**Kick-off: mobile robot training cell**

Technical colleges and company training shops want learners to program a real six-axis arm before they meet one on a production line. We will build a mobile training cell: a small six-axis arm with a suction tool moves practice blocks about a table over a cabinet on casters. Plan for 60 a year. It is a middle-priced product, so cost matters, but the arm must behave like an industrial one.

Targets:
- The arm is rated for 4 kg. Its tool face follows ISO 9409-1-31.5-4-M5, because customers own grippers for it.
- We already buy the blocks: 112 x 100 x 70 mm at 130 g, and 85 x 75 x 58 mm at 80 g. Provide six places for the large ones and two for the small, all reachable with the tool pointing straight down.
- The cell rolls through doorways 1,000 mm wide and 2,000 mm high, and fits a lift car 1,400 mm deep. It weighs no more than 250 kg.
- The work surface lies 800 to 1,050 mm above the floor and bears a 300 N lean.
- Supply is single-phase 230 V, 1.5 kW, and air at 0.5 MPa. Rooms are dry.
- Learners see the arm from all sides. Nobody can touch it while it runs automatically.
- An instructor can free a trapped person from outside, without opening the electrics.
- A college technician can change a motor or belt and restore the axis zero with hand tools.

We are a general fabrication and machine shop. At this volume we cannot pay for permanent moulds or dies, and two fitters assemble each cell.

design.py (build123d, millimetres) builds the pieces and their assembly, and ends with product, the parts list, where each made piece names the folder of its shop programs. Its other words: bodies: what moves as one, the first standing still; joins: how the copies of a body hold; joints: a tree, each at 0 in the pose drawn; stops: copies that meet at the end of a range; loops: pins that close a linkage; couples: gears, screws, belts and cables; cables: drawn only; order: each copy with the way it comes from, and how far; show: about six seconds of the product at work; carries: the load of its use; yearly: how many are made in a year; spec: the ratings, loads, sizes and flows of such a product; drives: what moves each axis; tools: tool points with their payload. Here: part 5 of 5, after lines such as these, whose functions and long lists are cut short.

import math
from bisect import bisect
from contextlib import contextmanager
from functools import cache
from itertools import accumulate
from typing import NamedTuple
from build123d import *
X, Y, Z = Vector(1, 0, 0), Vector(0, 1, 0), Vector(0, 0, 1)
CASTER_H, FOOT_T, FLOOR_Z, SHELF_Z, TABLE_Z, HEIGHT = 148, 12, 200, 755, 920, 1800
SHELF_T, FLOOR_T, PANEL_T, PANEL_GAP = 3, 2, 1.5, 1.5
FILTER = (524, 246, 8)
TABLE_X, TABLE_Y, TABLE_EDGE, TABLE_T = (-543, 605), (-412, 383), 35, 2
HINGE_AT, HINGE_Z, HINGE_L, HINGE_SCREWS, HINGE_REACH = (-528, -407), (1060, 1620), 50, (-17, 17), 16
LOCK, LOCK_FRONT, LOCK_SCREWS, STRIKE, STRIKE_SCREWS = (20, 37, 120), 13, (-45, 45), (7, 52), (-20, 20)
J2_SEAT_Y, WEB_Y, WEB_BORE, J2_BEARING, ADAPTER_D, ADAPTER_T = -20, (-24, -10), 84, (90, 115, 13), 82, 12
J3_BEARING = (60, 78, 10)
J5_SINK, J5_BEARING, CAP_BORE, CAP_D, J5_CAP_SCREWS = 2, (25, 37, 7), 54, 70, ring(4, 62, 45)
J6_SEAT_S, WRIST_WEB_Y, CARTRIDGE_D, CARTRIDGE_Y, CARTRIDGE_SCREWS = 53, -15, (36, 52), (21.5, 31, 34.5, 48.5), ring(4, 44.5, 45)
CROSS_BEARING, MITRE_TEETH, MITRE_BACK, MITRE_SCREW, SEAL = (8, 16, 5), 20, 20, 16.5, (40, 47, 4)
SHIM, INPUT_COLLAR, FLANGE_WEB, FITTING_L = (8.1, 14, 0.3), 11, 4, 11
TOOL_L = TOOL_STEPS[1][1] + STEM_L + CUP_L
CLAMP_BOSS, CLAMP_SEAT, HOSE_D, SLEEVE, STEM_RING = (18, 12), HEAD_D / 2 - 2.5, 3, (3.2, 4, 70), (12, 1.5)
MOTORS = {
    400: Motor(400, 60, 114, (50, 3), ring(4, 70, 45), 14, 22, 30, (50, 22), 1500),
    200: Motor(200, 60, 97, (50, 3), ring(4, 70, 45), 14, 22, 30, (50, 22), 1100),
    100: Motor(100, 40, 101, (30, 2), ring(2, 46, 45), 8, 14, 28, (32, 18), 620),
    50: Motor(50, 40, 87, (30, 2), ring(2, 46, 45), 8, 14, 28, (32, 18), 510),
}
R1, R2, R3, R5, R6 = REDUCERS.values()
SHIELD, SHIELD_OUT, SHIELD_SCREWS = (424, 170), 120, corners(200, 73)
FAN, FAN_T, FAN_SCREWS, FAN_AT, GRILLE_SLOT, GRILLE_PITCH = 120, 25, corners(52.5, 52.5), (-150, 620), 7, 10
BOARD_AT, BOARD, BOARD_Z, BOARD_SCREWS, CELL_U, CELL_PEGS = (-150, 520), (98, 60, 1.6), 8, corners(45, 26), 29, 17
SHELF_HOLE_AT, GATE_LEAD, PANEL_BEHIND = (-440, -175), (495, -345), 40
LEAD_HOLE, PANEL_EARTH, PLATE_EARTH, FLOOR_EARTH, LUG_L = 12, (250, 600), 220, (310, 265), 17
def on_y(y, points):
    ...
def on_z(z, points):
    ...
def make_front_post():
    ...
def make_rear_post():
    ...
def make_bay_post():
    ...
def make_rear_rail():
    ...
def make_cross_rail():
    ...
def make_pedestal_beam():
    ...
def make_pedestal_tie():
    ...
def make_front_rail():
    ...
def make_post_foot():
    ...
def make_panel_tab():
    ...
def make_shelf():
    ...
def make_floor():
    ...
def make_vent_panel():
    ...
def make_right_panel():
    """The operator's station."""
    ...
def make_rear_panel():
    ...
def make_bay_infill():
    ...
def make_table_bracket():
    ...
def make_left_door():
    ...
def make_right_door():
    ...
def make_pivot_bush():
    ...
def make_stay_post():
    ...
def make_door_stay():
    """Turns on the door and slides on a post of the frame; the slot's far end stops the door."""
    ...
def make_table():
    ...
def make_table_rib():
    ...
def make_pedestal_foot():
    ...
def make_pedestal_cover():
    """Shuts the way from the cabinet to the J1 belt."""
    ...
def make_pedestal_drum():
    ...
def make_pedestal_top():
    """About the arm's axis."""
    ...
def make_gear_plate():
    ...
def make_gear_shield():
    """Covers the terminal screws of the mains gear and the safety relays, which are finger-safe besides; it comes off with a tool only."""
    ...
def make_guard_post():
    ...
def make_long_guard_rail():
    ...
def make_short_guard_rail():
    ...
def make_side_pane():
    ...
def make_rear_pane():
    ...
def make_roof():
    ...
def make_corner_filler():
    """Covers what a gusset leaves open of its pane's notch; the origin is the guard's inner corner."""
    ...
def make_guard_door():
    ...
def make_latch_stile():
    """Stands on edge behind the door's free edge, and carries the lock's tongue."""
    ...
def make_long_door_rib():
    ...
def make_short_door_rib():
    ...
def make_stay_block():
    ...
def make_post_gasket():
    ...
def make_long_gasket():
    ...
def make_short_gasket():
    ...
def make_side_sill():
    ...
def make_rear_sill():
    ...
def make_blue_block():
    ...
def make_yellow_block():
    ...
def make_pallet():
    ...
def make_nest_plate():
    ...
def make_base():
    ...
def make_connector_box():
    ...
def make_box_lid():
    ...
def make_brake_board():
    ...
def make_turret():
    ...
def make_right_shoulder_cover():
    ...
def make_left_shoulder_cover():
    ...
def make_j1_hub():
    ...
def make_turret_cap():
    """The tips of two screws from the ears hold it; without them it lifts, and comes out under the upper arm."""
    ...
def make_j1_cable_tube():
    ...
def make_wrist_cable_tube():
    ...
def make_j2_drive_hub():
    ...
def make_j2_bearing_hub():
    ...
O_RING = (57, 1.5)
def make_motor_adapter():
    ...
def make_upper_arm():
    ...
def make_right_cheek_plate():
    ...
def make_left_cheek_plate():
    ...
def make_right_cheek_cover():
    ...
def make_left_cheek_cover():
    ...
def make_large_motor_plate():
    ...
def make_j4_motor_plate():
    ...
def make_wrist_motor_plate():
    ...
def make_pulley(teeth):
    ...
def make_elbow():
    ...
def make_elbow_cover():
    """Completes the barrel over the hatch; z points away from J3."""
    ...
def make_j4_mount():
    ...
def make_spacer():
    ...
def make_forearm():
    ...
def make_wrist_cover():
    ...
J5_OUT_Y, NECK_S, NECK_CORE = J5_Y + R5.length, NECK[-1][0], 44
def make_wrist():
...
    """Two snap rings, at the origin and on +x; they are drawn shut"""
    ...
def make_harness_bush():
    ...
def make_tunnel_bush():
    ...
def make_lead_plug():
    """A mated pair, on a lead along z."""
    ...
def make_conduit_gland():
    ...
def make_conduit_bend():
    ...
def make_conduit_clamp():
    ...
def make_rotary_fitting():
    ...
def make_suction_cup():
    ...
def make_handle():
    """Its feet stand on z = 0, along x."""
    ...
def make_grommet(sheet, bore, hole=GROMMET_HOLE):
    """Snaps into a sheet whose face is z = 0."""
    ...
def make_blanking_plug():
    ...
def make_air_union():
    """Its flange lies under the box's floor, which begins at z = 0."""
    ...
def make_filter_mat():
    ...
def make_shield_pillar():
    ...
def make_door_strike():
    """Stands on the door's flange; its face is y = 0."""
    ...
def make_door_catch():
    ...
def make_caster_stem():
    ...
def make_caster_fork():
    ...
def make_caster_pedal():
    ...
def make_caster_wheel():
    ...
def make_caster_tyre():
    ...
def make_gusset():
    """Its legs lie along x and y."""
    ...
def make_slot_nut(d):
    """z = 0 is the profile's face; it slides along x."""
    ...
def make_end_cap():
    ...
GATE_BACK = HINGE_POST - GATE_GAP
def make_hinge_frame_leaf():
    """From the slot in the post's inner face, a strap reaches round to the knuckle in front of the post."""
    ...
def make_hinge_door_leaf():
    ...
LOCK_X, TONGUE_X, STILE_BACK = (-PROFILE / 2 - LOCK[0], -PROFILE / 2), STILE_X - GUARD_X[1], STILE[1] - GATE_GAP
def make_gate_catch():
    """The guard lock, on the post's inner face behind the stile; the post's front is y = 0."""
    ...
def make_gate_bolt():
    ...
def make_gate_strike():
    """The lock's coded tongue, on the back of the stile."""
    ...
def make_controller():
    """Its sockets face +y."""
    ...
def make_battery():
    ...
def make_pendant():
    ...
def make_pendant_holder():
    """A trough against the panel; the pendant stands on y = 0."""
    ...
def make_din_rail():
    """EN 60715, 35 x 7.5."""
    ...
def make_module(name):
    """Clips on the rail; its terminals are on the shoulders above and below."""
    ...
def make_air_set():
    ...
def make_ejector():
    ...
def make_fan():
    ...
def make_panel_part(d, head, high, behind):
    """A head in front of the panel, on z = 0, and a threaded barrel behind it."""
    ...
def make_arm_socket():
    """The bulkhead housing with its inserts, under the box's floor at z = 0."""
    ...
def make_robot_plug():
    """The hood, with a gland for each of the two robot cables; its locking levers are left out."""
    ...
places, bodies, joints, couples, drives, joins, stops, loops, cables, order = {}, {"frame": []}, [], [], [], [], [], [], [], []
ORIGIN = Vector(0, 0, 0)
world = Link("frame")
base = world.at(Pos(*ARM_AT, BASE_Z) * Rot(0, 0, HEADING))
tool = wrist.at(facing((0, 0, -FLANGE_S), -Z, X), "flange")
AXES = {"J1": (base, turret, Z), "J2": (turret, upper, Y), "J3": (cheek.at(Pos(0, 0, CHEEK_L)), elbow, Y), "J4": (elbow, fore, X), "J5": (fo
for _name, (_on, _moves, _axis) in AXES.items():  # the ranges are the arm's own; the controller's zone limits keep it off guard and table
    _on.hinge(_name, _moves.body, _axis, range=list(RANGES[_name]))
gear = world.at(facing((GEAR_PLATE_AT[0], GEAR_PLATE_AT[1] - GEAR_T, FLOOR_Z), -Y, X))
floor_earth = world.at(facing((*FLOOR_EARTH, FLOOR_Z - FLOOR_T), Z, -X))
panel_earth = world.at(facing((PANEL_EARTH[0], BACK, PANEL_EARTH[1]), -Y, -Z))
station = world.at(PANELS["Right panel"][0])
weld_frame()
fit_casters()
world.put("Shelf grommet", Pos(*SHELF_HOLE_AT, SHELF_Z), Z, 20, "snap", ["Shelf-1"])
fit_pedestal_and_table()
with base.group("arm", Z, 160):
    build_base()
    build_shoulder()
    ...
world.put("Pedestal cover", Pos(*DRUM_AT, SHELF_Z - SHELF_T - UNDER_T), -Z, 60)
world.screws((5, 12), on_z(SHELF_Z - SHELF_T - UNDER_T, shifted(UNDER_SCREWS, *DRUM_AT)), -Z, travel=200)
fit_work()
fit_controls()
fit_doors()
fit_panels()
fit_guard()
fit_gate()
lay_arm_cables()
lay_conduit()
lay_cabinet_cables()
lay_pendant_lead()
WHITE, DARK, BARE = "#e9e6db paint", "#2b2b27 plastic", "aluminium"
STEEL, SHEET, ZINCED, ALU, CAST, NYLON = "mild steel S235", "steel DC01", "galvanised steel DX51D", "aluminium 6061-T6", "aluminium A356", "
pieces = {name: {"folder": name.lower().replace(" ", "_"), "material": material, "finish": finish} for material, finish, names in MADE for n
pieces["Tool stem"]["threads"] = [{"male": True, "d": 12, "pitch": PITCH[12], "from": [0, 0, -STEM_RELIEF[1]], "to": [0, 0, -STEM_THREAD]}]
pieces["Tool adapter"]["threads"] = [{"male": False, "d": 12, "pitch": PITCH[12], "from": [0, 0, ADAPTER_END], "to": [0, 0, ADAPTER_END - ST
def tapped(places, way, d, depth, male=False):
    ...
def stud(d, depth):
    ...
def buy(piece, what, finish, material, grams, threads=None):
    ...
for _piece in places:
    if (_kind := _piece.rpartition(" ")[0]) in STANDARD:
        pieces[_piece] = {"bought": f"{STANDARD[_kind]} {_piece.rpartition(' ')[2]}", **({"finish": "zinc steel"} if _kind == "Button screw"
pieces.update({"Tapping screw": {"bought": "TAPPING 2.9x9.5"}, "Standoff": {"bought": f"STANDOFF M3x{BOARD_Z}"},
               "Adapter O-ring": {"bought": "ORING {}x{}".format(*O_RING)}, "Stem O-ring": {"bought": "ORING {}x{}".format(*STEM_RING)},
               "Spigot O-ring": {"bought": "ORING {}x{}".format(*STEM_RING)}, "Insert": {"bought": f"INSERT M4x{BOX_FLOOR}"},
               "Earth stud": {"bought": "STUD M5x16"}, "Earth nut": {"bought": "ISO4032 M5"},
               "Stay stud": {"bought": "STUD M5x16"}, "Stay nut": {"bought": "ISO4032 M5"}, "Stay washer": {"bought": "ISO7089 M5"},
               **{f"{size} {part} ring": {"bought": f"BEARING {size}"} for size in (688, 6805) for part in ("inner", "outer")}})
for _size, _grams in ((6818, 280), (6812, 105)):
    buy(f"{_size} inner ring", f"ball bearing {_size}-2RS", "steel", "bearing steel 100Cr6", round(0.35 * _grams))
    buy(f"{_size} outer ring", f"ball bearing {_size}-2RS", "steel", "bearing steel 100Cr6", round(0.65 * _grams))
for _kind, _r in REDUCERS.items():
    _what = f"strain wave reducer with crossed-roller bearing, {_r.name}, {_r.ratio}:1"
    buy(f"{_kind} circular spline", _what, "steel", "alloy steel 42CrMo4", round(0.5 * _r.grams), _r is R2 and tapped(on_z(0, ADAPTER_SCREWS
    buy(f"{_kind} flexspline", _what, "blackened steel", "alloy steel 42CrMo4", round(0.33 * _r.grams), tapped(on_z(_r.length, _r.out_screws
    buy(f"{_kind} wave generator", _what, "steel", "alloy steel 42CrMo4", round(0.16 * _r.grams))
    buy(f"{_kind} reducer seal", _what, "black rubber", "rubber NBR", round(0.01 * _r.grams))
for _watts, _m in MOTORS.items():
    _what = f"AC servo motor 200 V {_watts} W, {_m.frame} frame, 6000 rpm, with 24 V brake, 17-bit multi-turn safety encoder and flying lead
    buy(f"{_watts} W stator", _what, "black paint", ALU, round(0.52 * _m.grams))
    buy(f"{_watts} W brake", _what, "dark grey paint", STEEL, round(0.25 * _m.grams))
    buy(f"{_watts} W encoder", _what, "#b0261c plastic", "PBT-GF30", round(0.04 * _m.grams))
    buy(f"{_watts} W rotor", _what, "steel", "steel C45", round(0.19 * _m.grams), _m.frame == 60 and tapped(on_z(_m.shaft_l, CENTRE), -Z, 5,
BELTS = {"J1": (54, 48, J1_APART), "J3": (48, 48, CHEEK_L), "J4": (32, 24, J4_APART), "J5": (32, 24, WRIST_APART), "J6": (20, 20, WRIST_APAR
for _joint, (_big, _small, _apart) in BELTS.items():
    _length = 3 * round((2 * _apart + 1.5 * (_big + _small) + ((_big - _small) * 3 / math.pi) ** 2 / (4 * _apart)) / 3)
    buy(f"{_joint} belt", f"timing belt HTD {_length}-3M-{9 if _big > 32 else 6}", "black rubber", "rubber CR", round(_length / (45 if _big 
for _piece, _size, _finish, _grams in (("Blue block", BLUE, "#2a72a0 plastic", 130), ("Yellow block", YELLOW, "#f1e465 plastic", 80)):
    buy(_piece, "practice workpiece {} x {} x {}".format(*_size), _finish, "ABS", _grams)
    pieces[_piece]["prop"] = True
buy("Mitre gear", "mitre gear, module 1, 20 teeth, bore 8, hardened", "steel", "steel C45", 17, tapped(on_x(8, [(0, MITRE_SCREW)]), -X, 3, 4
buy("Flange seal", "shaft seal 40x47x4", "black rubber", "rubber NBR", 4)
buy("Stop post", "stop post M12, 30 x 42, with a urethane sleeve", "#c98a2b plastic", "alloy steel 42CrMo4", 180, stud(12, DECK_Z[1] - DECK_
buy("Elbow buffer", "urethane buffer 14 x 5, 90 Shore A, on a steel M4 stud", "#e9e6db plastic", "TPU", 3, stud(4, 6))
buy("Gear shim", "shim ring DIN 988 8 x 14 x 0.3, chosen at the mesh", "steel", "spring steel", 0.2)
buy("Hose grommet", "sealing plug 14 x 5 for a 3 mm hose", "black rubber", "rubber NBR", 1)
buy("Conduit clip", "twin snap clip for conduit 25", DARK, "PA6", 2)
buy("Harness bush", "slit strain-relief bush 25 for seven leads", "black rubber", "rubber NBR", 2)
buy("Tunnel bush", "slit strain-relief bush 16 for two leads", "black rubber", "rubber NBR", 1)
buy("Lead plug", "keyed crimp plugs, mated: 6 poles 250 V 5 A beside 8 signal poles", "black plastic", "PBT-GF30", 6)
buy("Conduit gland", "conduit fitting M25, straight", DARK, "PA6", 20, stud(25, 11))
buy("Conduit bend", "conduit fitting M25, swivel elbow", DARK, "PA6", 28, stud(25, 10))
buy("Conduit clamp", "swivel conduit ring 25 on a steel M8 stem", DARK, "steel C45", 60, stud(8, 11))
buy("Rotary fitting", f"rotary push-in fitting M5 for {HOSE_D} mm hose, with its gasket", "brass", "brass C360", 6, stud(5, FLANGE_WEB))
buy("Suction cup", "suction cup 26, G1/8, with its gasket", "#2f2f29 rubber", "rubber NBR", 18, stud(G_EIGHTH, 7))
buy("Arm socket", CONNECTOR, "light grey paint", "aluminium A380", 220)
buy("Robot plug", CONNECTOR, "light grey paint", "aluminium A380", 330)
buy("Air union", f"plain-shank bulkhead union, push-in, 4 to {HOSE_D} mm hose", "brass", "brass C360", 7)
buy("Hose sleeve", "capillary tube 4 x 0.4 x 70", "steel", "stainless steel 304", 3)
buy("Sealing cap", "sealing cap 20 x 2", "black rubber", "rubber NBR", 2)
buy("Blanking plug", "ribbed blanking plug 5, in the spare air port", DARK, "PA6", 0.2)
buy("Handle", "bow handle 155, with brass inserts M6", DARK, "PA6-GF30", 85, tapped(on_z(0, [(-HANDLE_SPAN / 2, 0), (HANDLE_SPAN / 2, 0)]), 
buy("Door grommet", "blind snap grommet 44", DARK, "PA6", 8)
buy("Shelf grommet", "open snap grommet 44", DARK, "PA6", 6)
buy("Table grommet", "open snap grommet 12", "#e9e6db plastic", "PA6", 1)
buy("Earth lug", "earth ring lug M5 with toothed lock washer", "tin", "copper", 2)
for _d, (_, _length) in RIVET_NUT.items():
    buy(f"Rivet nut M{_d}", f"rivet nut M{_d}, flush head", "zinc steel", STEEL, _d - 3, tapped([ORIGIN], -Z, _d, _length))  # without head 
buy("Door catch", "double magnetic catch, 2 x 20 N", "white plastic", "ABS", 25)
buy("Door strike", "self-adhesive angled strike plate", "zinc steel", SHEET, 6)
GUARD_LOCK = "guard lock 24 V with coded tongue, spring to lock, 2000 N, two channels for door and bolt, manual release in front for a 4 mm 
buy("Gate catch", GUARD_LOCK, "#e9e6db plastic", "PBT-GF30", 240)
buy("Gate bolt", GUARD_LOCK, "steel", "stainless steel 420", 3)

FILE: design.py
buy("Gate strike", GUARD_LOCK, "stainless steel", "stainless steel 304", 30, tapped(on_y(STILE_BACK, [(0, z) for z in STRIKE_SCREWS]), Y, 5, STRIKE[0]))
CASTER = "swivel caster 125 with total-lock brake, stem M12, 150 kg"
buy("Caster stem", CASTER, "zinc steel", STEEL, 150, tapped([ORIGIN], Z, 12, 15, True))
buy("Caster fork", CASTER, "#a09c8c paint", STEEL, 420)
buy("Caster pedal", CASTER, "#55534a paint", STEEL, 70)
buy("Caster wheel", CASTER, "#8a8676 paint", "PP", 190)
buy("Caster tyre", CASTER, "#33332d rubber", "rubber", 220)
buy("Gusset", "die-cast corner bracket 38 x 38, slot 8", WHITE, "aluminium A380", 30)
buy("Slot nut", "slot nut M6, slot 8", "zinc steel", STEEL, 14, tapped([Z * -1], -Z, 6, 9))
buy("Stay slot nut", "slot nut M5, slot 8", "zinc steel", STEEL, 14, tapped([Z * -1], -Z, 5, 9))
buy("End cap", "profile end cap 40 x 40, with ribbed peg", "#e9e6db plastic", "PA6", 6)
HINGE = "cranked door hinge for slot 8 profile"
buy("Hinge frame leaf", HINGE, WHITE, "zinc", 70)
buy("Hinge door leaf", HINGE, WHITE, "zinc", 26, tapped(on_y(GATE_BACK, [(HINGE_REACH, z) for z in HINGE_SCREWS]), Y, 5, 5))
buy("Controller", "six-axis robot controller 230 V 1500 W, with amplifiers, contactors, stop button, and safe zone, speed and standstill monitoring", "dark grey paint", SHEET, 12500)
buy("Pendant", "teach pendant with stop button and enabling switch", "grey plastic", "PC-ABS", 1100)
buy("Pendant holder", "wall holder for the teach pendant", "dark grey paint", SHEET, 430)
buy("Battery", "battery unit 24 V 1.2 Ah, 2 A, with charger", "dark grey plastic", "PC V0", 1500)
buy("Shield pillar", f"hexagon spacer M4 x {SHIELD_OUT}, male and female", "zinc steel", STEEL, 50, stud(4, 8) + tapped([Z * SHIELD_OUT], -Z, 4, 10))
buy("DIN rail", "DIN rail 35 x 7.5 x 400", "zinc steel", SHEET, 130)
for _piece, _what, _finish, _grams in (("Breaker", "residual-current breaker 230 V 16 A 30 mA", "white plastic", 220), ("Power supply", "power supply 230 V to 24 V 5 A", "aluminium", 600),
                                       ("Safety relay", "two-channel safety relay 24 V with monitored reset and delayed contacts", "yellow plastic", 200),
                                       ("Guard relay", "two-channel safety relay 24 V for guard lock, mode switch and enabling switch", "yellow plastic", 200), ("PLC", "PLC 24 V, 16 inputs, 16 outputs, Ethernet", "dark grey plastic", 420),
                                       ("Terminals", "terminal blocks 24 V, eight, with fuses", "grey plastic", 90)):
    buy(_piece, _what, _finish, "PC V0", _grams)
buy("Air set", "filter regulator G1/4 with shut-off valve and gauge, 0.4 to 0.6 MPa", "light grey paint", "aluminium A380", 380)
buy("Ejector", "vacuum ejector with 24 V valve, vacuum switch and silencer", "light grey plastic", "PBT-GF30", 190)
buy("Fan", "fan 120 x 25, 24 V 3 W, with M4 inserts", "black plastic", "PBT-GF30", 160, tapped(on_z(FAN_T, FAN_SCREWS), -Z, 4, FAN_T))
buy("Filter mat", "washable filter foam {} x {} x {}, on self-adhesive hook tape".format(*FILTER), "dark grey rubber", "foam", 35)
buy("Stop button", "emergency stop button 22, two contacts", "red plastic", "PC V0", 70, stud(22, 14))
buy("Reset button", "push button 22 with drives-on lamp, 24 V", "blue plastic", "PC V0", 45, stud(22, 14))
buy("Mode switch", "key switch 22, automatic and teach, two channels", "black plastic", "PC V0", 70, stud(22, 14))
buy("Brake selector", "key-operated selector switch 22, off and six positions, 24 V 2 A", "black plastic", "PC V0", 80, stud(22, 14))
buy("Brake button", "shrouded hold-to-run push button 22, 24 V 2 A", "yellow plastic", "PC V0", 45, stud(22, 14))
buy("Pendant socket", "keyed socket 22 for the pendant, 19 poles 24 V, with its plug", "nickel", "zinc", 90, stud(22, 14))
buy("Isolator", "lockable isolator 230 V 20 A, 22 mount", "red plastic", "PC V0", 110, stud(22, 14))
buy("Mains inlet", "mains inlet 230 V 16 A with fuse and filter, 22 mount", "black plastic", "PC V0", 90, stud(22, 14))
buy("Air inlet", "bulkhead air coupling M14 for 8 mm hose", "brass", "brass C360", 50, stud(14, 14))
for _d in (14, 22):
    buy(f"Lock nut M{_d}", f"lock nut M{_d}x1.5", "nickel", "brass C360", _d // 2, tapped([ORIGIN], Z, _d, 5))

SHOW = [{"move": dict(zip([*AXES, "release"], angles)), "seconds": seconds} for seconds, *angles in (
    (1.0, 37.9, 19.2, -7.1, 0, -12.1, 37.9, 0),
    (0.5, 37.9, 24.8, -2.9, 0, -21.9, 37.9, 0),
    (0.25, 37.9, 21.8, -4.7, 0, -17.1, 37.9, 35),
    (0.25, 37.9, 19.2, -7.1, 0, -12.1, 37.9, 70),
    (0.25, 37.9, 21.8, -4.7, 0, -17.1, 37.9, 35),
    (0.25, 37.9, 24.8, -2.9, 0, -21.9, 37.9, 0),
    (0.5, 37.9, 16.5, -11, 0, -5.5, 37.9, 0),
    (1.6, 0, -22, 24, 70, -45, -330, 0),
    (1.4, 0, 0, 0, 0, 0, 0, 0))]

if __name__ == "__main__":
    def copies(piece, shape):
        return [place * shape for place in places[piece]]

    assembly = Compound(children=[
        *copies("Front post", make_front_post()),  # Front post
        *copies("Cross rail", make_cross_rail()),  # Cross rail
        *copies("Rear post", make_rear_post()),  # Rear post
        *copies("Front rail", make_front_rail()),  # Front rail
        *copies("Rear rail", make_rear_rail()),  # Rear rail
        *copies("Pedestal beam", make_pedestal_beam()),  # Pedestal beam
        *copies("Pedestal tie", make_pedestal_tie()),  # Pedestal tie
        *copies("Post foot", make_post_foot()),  # Post foot
        *copies("Floor", make_floor()),  # Floor
        *copies("Shelf", make_shelf()),  # Shelf
        *copies("Bay post", make_bay_post()),  # Bay post
        *copies("Bay infill", make_bay_infill()),  # Bay infill
        *copies("Table bracket", make_table_bracket()),  # Table bracket
        *copies("Panel tab", make_panel_tab()),  # Panel tab
        *copies("Pedestal foot", make_pedestal_foot()),  # Pedestal foot
        *copies("Pedestal drum", make_pedestal_drum()),  # Pedestal drum
        *copies("Pedestal top", make_pedestal_top()),  # Pedestal top
        *copies("Table", make_table()),  # Table
        *copies("Table rib", make_table_rib()),  # Table rib
        *copies("Guard post", make_guard_post()),  # Guard post
        *copies("Base", make_base()),  # Base
        *copies("J1 cable tube", make_j1_cable_tube()),  # J1 cable tube
        *copies("Pulley 54", make_pulley(54)),  # Pulley 54
        *copies("Large motor plate", make_large_motor_plate()),  # Large motor plate
        *copies("Pulley 48", make_pulley(48)),  # Pulley 48
        *copies("Turret", make_turret()),  # Turret
        *copies("J1 hub", make_j1_hub()),  # J1 hub
        *copies("Harness bush", make_harness_bush()),  # Harness bush
        *copies("Tunnel bush", make_tunnel_bush()),  # Tunnel bush
        *copies("Turret cap", make_turret_cap()),  # Turret cap
        *copies("Upper arm", make_upper_arm()),  # Upper arm
        *copies("J2 bearing hub", make_j2_bearing_hub()),  # J2 bearing hub
        *copies("Motor adapter", make_motor_adapter()),  # Motor adapter
        *copies("J2 drive hub", make_j2_drive_hub()),  # J2 drive hub
        *copies("Right cheek plate", make_right_cheek_plate()),  # Right cheek plate
        *copies("Elbow", make_elbow()),  # Elbow
        *copies("Left cheek plate", make_left_cheek_plate()),  # Left cheek plate
        *copies("J4 mount", make_j4_mount()),  # J4 mount
        *copies("Wrist cable tube", make_wrist_cable_tube()),  # Wrist cable tube
        *copies("Pulley 32", make_pulley(32)),  # Pulley 32
        *copies("Spacer", make_spacer()),  # Spacer
        *copies("J4 motor plate", make_j4_motor_plate()),  # J4 motor plate
        *copies("Pulley 24", make_pulley(24)),  # Pulley 24
        *copies("Forearm", make_forearm()),  # Forearm
        *copies("Wrist", make_wrist()),  # Wrist
        *copies("Gear cartridge", make_gear_cartridge()),  # Gear cartridge
        *copies("Cross shaft", make_cross_shaft()),  # Cross shaft
        *copies("Pulley 20", make_pulley(20)),  # Pulley 20
        *copies("J5 bearing cap", make_j5_bearing_cap()),  # J5 bearing cap
        *copies("Nose ring", make_nose_ring()),  # Nose ring
        *copies("Wrist motor plate", make_wrist_motor_plate()),  # Wrist motor plate
        *copies("Tool flange", make_tool_flange()),  # Tool flange
        *copies("Elbow cover", make_elbow_cover()),  # Elbow cover
        *copies("Right shoulder cover", make_right_shoulder_cover()),  # Right shoulder cover
        *copies("Right cheek cover", make_right_cheek_cover()),  # Right cheek cover
        *copies("Wrist cover", make_wrist_cover()),  # Wrist cover
        *copies("Left shoulder cover", make_left_shoulder_cover()),  # Left shoulder cover
        *copies("Left cheek cover", make_left_cheek_cover()),  # Left cheek cover
        *copies("Pedestal cover", make_pedestal_cover()),  # Pedestal cover
        *copies("Connector box", make_connector_box()),  # Connector box
        *copies("Box lid", make_box_lid()),  # Box lid
        *copies("Brake board", make_brake_board()),  # Brake board
        *copies("Tool adapter", make_tool_adapter()),  # Tool adapter
        *copies("Tool stem", make_tool_stem()),  # Tool stem
        *copies("Pallet", make_pallet()),  # Pallet
        *copies("Nest plate", make_nest_plate()),  # Nest plate
        *copies("Gear plate", make_gear_plate()),  # Gear plate
        *copies("Gear shield", make_gear_shield()),  # Gear shield
        *copies("Left door", make_left_door()),  # Left door
        *copies("Pivot bush", make_pivot_bush()),  # Pivot bush
        *copies("Right door", make_right_door()),  # Right door
        *copies("Vent panel", make_vent_panel()),  # Vent panel
        *copies("Right panel", make_right_panel()),  # Right panel
        *copies("Rear panel", make_rear_panel()),  # Rear panel
        *copies("Side sill", make_side_sill()),  # Side sill
        *copies("Post gasket", make_post_gasket()),  # Post gasket
        *copies("Side pane", make_side_pane()),  # Side pane
        *copies("Rear sill", make_rear_sill()),  # Rear sill
        *copies("Rear pane", make_rear_pane()),  # Rear pane
        *copies("Roof", make_roof()),  # Roof
        *copies("Long guard rail", make_long_guard_rail()),  # Long guard rail
        *copies("Long gasket", make_long_gasket()),  # Long gasket
        *copies("Short guard rail", make_short_guard_rail()),  # Short guard rail
        *copies("Short gasket", make_short_gasket()),  # Short gasket
        *copies("Corner filler", make_corner_filler()),  # Corner filler
        *copies("Guard door", make_guard_door()),  # Guard door

        *copies("Latch stile", make_latch_stile()),  # Latch stile
        *copies("Long door rib", make_long_door_rib()),  # Long door rib
        *copies("Short door rib", make_short_door_rib()),  # Short door rib
        *copies("Stay block", make_stay_block()),  # Stay block
        *copies("Stay post", make_stay_post()),  # Stay post
        *copies("Door stay", make_door_stay()),  # Door stay
        *copies("Rivet nut M5", make_rivet_nut(5)),  # Rivet nut M5
        *copies("Caster stem", make_caster_stem()),  # Caster stem
        *copies("Caster fork", make_caster_fork()),  # Caster fork
        *copies("Caster pedal", make_caster_pedal()),  # Caster pedal
        *copies("Caster wheel", make_caster_wheel()),  # Caster wheel
        *copies("Caster tyre", make_caster_tyre()),  # Caster tyre
        *copies("Shelf grommet", make_grommet(SHELF_T, 34)),  # Shelf grommet
        *copies("Rivet nut M4", make_rivet_nut(4)),  # Rivet nut M4
        *copies("Table grommet", make_grommet(TABLE_T, 5.4, LEAD_HOLE)),  # Table grommet
        *copies("J1 circular spline", make_circular_spline(R1)),  # J1 circular spline
        *copies("J1 reducer seal", make_reducer_seal(R1)),  # J1 reducer seal
        *copies("J1 flexspline", make_flexspline(R1)),  # J1 flexspline
        *copies("J1 wave generator", make_wave_generator(R1)),  # J1 wave generator
        *copies("Stop post", make_stop_post()),  # Stop post
        *copies("400 W stator", make_stator(MOTORS[400])),  # 400 W stator
        *copies("400 W brake", make_brake(MOTORS[400])),  # 400 W brake
        *copies("400 W encoder", make_encoder(MOTORS[400])),  # 400 W encoder
        *copies("400 W rotor", make_rotor(MOTORS[400])),  # 400 W rotor
        *copies("J1 belt", make_belt(*BELTS["J1"])),  # J1 belt
        *copies("Conduit gland", make_conduit_gland()),  # Conduit gland
        *copies("6818 outer ring", make_outer_ring(*J2_BEARING)),  # 6818 outer ring
        *copies("6818 inner ring", make_inner_ring(*J2_BEARING)),  # 6818 inner ring
        *copies("Conduit clamp", make_conduit_clamp()),  # Conduit clamp
        *copies("J2 circular spline", make_circular_spline(R2)),  # J2 circular spline
        *copies("J2 reducer seal", make_reducer_seal(R2)),  # J2 reducer seal
        *copies("J2 flexspline", make_flexspline(R2)),  # J2 flexspline
        *copies("J2 wave generator", make_wave_generator(R2)),  # J2 wave generator
        *copies("Adapter O-ring", make_o_ring(*O_RING)),  # Adapter O-ring
        *copies("Sealing cap", make_sealing_cap()),  # Sealing cap
        *copies("J3 circular spline", make_circular_spline(R3)),  # J3 circular spline
        *copies("J3 reducer seal", make_reducer_seal(R3)),  # J3 reducer seal
        *copies("J3 flexspline", make_flexspline(R3)),  # J3 flexspline
        *copies("J3 wave generator", make_wave_generator(R3)),  # J3 wave generator
        *copies("6812 outer ring", make_outer_ring(*J3_BEARING)),  # 6812 outer ring
        *copies("6812 inner ring", make_inner_ring(*J3_BEARING)),  # 6812 inner ring
        *copies("200 W stator", make_stator(MOTORS[200])),  # 200 W stator
        *copies("200 W brake", make_brake(MOTORS[200])),  # 200 W brake
        *copies("200 W encoder", make_encoder(MOTORS[200])),  # 200 W encoder
        *copies("200 W rotor", make_rotor(MOTORS[200])),  # 200 W rotor
        *copies("J3 belt", make_belt(*BELTS["J3"])),  # J3 belt
        *copies("Conduit bend", make_conduit_bend()),  # Conduit bend
        *copies("Conduit clip", make_conduit_clip()),  # Conduit clip
        *copies("Elbow buffer", make_elbow_buffer()),  # Elbow buffer
        *copies("Lead plug", make_lead_plug()),  # Lead plug
        *copies("Wrist circular spline", make_circular_spline(R5)),  # Wrist circular spline
        *copies("Wrist reducer seal", make_reducer_seal(R5)),  # Wrist reducer seal
        *copies("Wrist flexspline", make_flexspline(R5)),  # Wrist flexspline
        *copies("Wrist wave generator", make_wave_generator(R5)),  # Wrist wave generator
        *copies("100 W stator", make_stator(MOTORS[100])),  # 100 W stator
        *copies("100 W brake", make_brake(MOTORS[100])),  # 100 W brake
        *copies("100 W encoder", make_encoder(MOTORS[100])),  # 100 W encoder
        *copies("100 W rotor", make_rotor(MOTORS[100])),  # 100 W rotor
        *copies("J4 belt", make_belt(*BELTS["J4"])),  # J4 belt
        *copies("688 outer ring", make_outer_ring(*CROSS_BEARING)),  # 688 outer ring
        *copies("688 inner ring", make_inner_ring(*CROSS_BEARING)),  # 688 inner ring
        *copies("Mitre gear", make_mitre_gear()),  # Mitre gear
        *copies("Gear shim", make_ring(*SHIM)),  # Gear shim
        *copies("Hose grommet", make_ring(HOSE_D + 0.1, R5.hollow + 1.4, WRIST_WEB_Y - J5_OUT_Y)),  # Hose grommet
        *copies("6805 outer ring", make_outer_ring(*J5_BEARING)),  # 6805 outer ring
        *copies("6805 inner ring", make_inner_ring(*J5_BEARING)),  # 6805 inner ring
        *copies("J6 circular spline", make_circular_spline(R6)),  # J6 circular spline
        *copies("J6 reducer seal", make_reducer_seal(R6)),  # J6 reducer seal
        *copies("J6 flexspline", make_flexspline(R6)),  # J6 flexspline
        *copies("J6 wave generator", make_wave_generator(R6)),  # J6 wave generator
        *copies("Hose sleeve", make_ring(*SLEEVE)),  # Hose sleeve
        *copies("Flange seal", make_flange_seal()),  # Flange seal
        *copies("50 W stator", make_stator(MOTORS[50])),  # 50 W stator
        *copies("50 W brake", make_brake(MOTORS[50])),  # 50 W brake
        *copies("50 W encoder", make_encoder(MOTORS[50])),  # 50 W encoder
        *copies("50 W rotor", make_rotor(MOTORS[50])),  # 50 W rotor
        *copies("J5 belt", make_belt(*BELTS["J5"])),  # J5 belt
        *copies("J6 belt", make_belt(*BELTS["J6"])),  # J6 belt
        *copies("Arm socket", make_arm_socket()),  # Arm socket
        *copies("Lock nut M22", make_lock_nut(22)),  # Lock nut M22
        *copies("Robot plug", make_robot_plug()),  # Robot plug
        *copies("Insert", make_insert()),  # Insert
        *copies("Air union", make_air_union()),  # Air union
        *copies("Blanking plug", make_blanking_plug()),  # Blanking plug
        *copies("Standoff", make_ring(3, 4.2, BOARD_Z)),  # Standoff
        *copies("Tapping screw", make_tapping_screw()),  # Tapping screw
        *copies("Rotary fitting", make_rotary_fitting()),  # Rotary fitting
        *copies("Stem O-ring", make_o_ring(*STEM_RING)),  # Stem O-ring
        *copies("Spigot O-ring", make_o_ring(*STEM_RING)),  # Spigot O-ring
        *copies("Suction cup", make_suction_cup()),  # Suction cup
        *copies("Blue block", make_blue_block()),  # Blue block
        *copies("Yellow block", make_yellow_block()),  # Yellow block
        *copies("Earth stud", make_stud()),  # Earth stud
        *copies("Earth lug", make_earth_lug()),  # Earth lug
        *copies("Earth nut", make_nut()),  # Earth nut
        *copies("Stay stud", make_stud()),  # Stay stud
        *copies("Stay washer", make_ring(5.3, 10, 1)),  # Stay washer
        *copies("Stay nut", make_nut()),  # Stay nut
        *copies("DIN rail", make_din_rail()),  # DIN rail
        *copies("Breaker", make_module("Breaker")),  # Breaker
        *copies("Power supply", make_module("Power supply")),  # Power supply
        *copies("Safety relay", make_module("Safety relay")),  # Safety relay
        *copies("Guard relay", make_module("Guard relay")),  # Guard relay
        *copies("PLC", make_module("PLC")),  # PLC
        *copies("Terminals", make_module("Terminals")),  # Terminals
        *copies("Air set", make_air_set()),  # Air set
        *copies("Ejector", make_ejector()),  # Ejector
        *copies("Fan", make_fan()),  # Fan
        *copies("Filter mat", make_filter_mat()),  # Filter mat
        *copies("Shield pillar", make_shield_pillar()),  # Shield pillar
        *copies("Controller", make_controller()),  # Controller
        *copies("Battery", make_battery()),  # Battery
        *copies("Pendant", make_pendant()),  # Pendant
        *copies("Pendant holder", make_pendant_holder()),  # Pendant holder
        *copies("Door catch", make_door_catch()),  # Door catch
        *copies("Handle", make_handle()),  # Handle
        *copies("Door strike", make_door_strike()),  # Door strike
        *copies("Door grommet", make_grommet(PANEL_T, 0)),  # Door grommet
        *copies("Stop button", make_panel_part(22, 40, 30, PANEL_BEHIND)),  # Stop button
        *copies("Reset button", make_panel_part(22, 26, 14, PANEL_BEHIND)),  # Reset button
        *copies("Mode switch", make_panel_part(22, 26, 24, PANEL_BEHIND)),  # Mode switch
        *copies("Brake selector", make_panel_part(22, 26, 24, PANEL_BEHIND)),  # Brake selector
        *copies("Brake button", make_panel_part(22, 30, 18, PANEL_BEHIND)),  # Brake button
        *copies("Pendant socket", make_panel_part(22, 26, 30, PANEL_BEHIND)),  # Pendant socket
        *copies("Isolator", make_panel_part(22, 48, 26, PANEL_BEHIND)),  # Isolator
        *copies("Mains inlet", make_panel_part(22, 26, 18, PANEL_BEHIND)),  # Mains inlet
        *copies("Air inlet", make_panel_part(14, 16, 20, PANEL_BEHIND)),  # Air inlet
        *copies("Lock nut M14", make_lock_nut(14)),  # Lock nut M14
        *copies("Slot nut", make_slot_nut(6)),  # Slot nut
        *copies("Stay slot nut", make_slot_nut(5)),  # Stay slot nut
        *copies("Gusset", make_gusset()),  # Gusset
        *copies("End cap", make_end_cap()),  # End cap
        *copies("Hinge frame leaf", make_hinge_frame_leaf()),  # Hinge frame leaf
        *copies("Hinge door leaf", make_hinge_door_leaf()),  # Hinge door leaf
        *copies("Gate catch", make_gate_catch()),  # Gate catch
        *copies("Gate bolt", make_gate_bolt()),  # Gate bolt
        *copies("Gate strike", make_gate_strike()),  # Gate strike
        *copies("Button screw M4x8", make_button_screw(4, 8)),  # Button screw M4x8
        *copies("Button screw M5x10", make_button_screw(5, 10)),  # Button screw M5x10
        *copies("Button screw M5x12", make_button_screw(5, 12)),  # Button screw M5x12
        *copies("Button screw M5x16", make_button_screw(5, 16)),  # Button screw M5x16
        *copies("Button screw M5x20", make_button_screw(5, 20)),  # Button screw M5x20
        *copies("Button screw M5x30", make_button_screw(5, 30)),  # Button screw M5x30
        *copies("Button screw M6x12", make_button_screw(6, 12)),  # Button screw M6x12
        *copies("Button screw M6x16", make_button_screw(6, 16)),  # Button screw M6x16
        *copies("Dowel 5x12", make_dowel(5, 12)),  # Dowel 5x12
        *copies("Dowel 6x20", make_dowel(6, 20)),  # Dowel 6x20
        *copies("Screw M3x8", make_screw(3, 8)),  # Screw M3x8
        *copies("Screw M3x12", make_screw(3, 12)),  # Screw M3x12
        *copies("Screw M3x16", make_screw(3, 16)),  # Screw M3x16
        *copies("Screw M4x12", make_screw(4, 12)),  # Screw M4x12
        *copies("Screw M4x14", make_screw(4, 14)),  # Screw M4x14
        *copies("Screw M4x16", make_screw(4, 16)),  # Screw M4x16
        *copies("Screw M4x20", make_screw(4, 20)),  # Screw M4x20
        *copies("Screw M4x30", make_screw(4, 30)),  # Screw M4x30
        *copies("Screw M4x35", make_screw(4, 35)),  # Screw M4x35
        *copies("Screw M5x12", make_screw(5, 12)),  # Screw M5x12
        *copies("Screw M5x16", make_screw(5, 16)),  # Screw M5x16
        *copies("Screw M5x20", make_screw(5, 20)),  # Screw M5x20
        *copies("Screw M5x35", make_screw(5, 35)),  # Screw M5x35
        *copies("Screw M6x16", make_screw(6, 16)),  # Screw M6x16
        *copies("Screw M6x20", make_screw(6, 20)),  # Screw M6x20
        *copies("Screw M8x20", make_screw(8, 20)),  # Screw M8x20
        *copies("Screw M8x25", make_screw(8, 25)),  # Screw M8x25
        *copies("Screw M8x30", make_screw(8, 30)),  # Screw M8x30
        *copies("Screw M10x16", make_screw(10, 16)),  # Screw M10x16
        *copies("Screw M10x20", make_screw(10, 20)),  # Screw M10x20
        *copies("Set screw M3x4", make_set_screw(3, 4)),  # Set screw M3x4
        *copies("Set screw M4x4", make_set_screw(4, 4)),  # Set screw M4x4
        *copies("Set screw M4x6", make_set_screw(4, 6)),  # Set screw M4x6
        *copies("Set screw M4x12", make_set_screw(4, 12)),  # Set screw M4x12
    ])

product = {
    "name": "Mobile six-axis pick-and-place training cell",
    "yearly": 60,
    "pieces": pieces,
    "bodies": bodies,
    "joins": joins,
    "joints": joints,
    "stops": stops,
    "loops": loops,
    "couples": couples,
    "drives": drives,
    "tools": [{"on": "Suction cup-1", "at": tool.point(Z * TOOL_L), "payload_kg": 4}],  # the arm's rating, put at the cup, which itself lifts 0.8 kg
    "carries": [{"on": ["Table-1"], "newtons": 300}],
    "cables": cables,
    "order": order,
    "show": SHOW,
    "spec": {"grams": 195000, "size": [None, None, HEIGHT], "volts": 230, "watts": 1500,
             "mates": [["Tool flange-1", "PCD 31.5"]],
             "flows": [{"of": "air", "bar": 0.6, "in": tool.point(Z * (TOOL_L - 8)), "out": tool.point(Z * (WEB_BACK - FITTING_L + 3)), "bore": 2}]},  # vacuum, from the cup to its hose
}
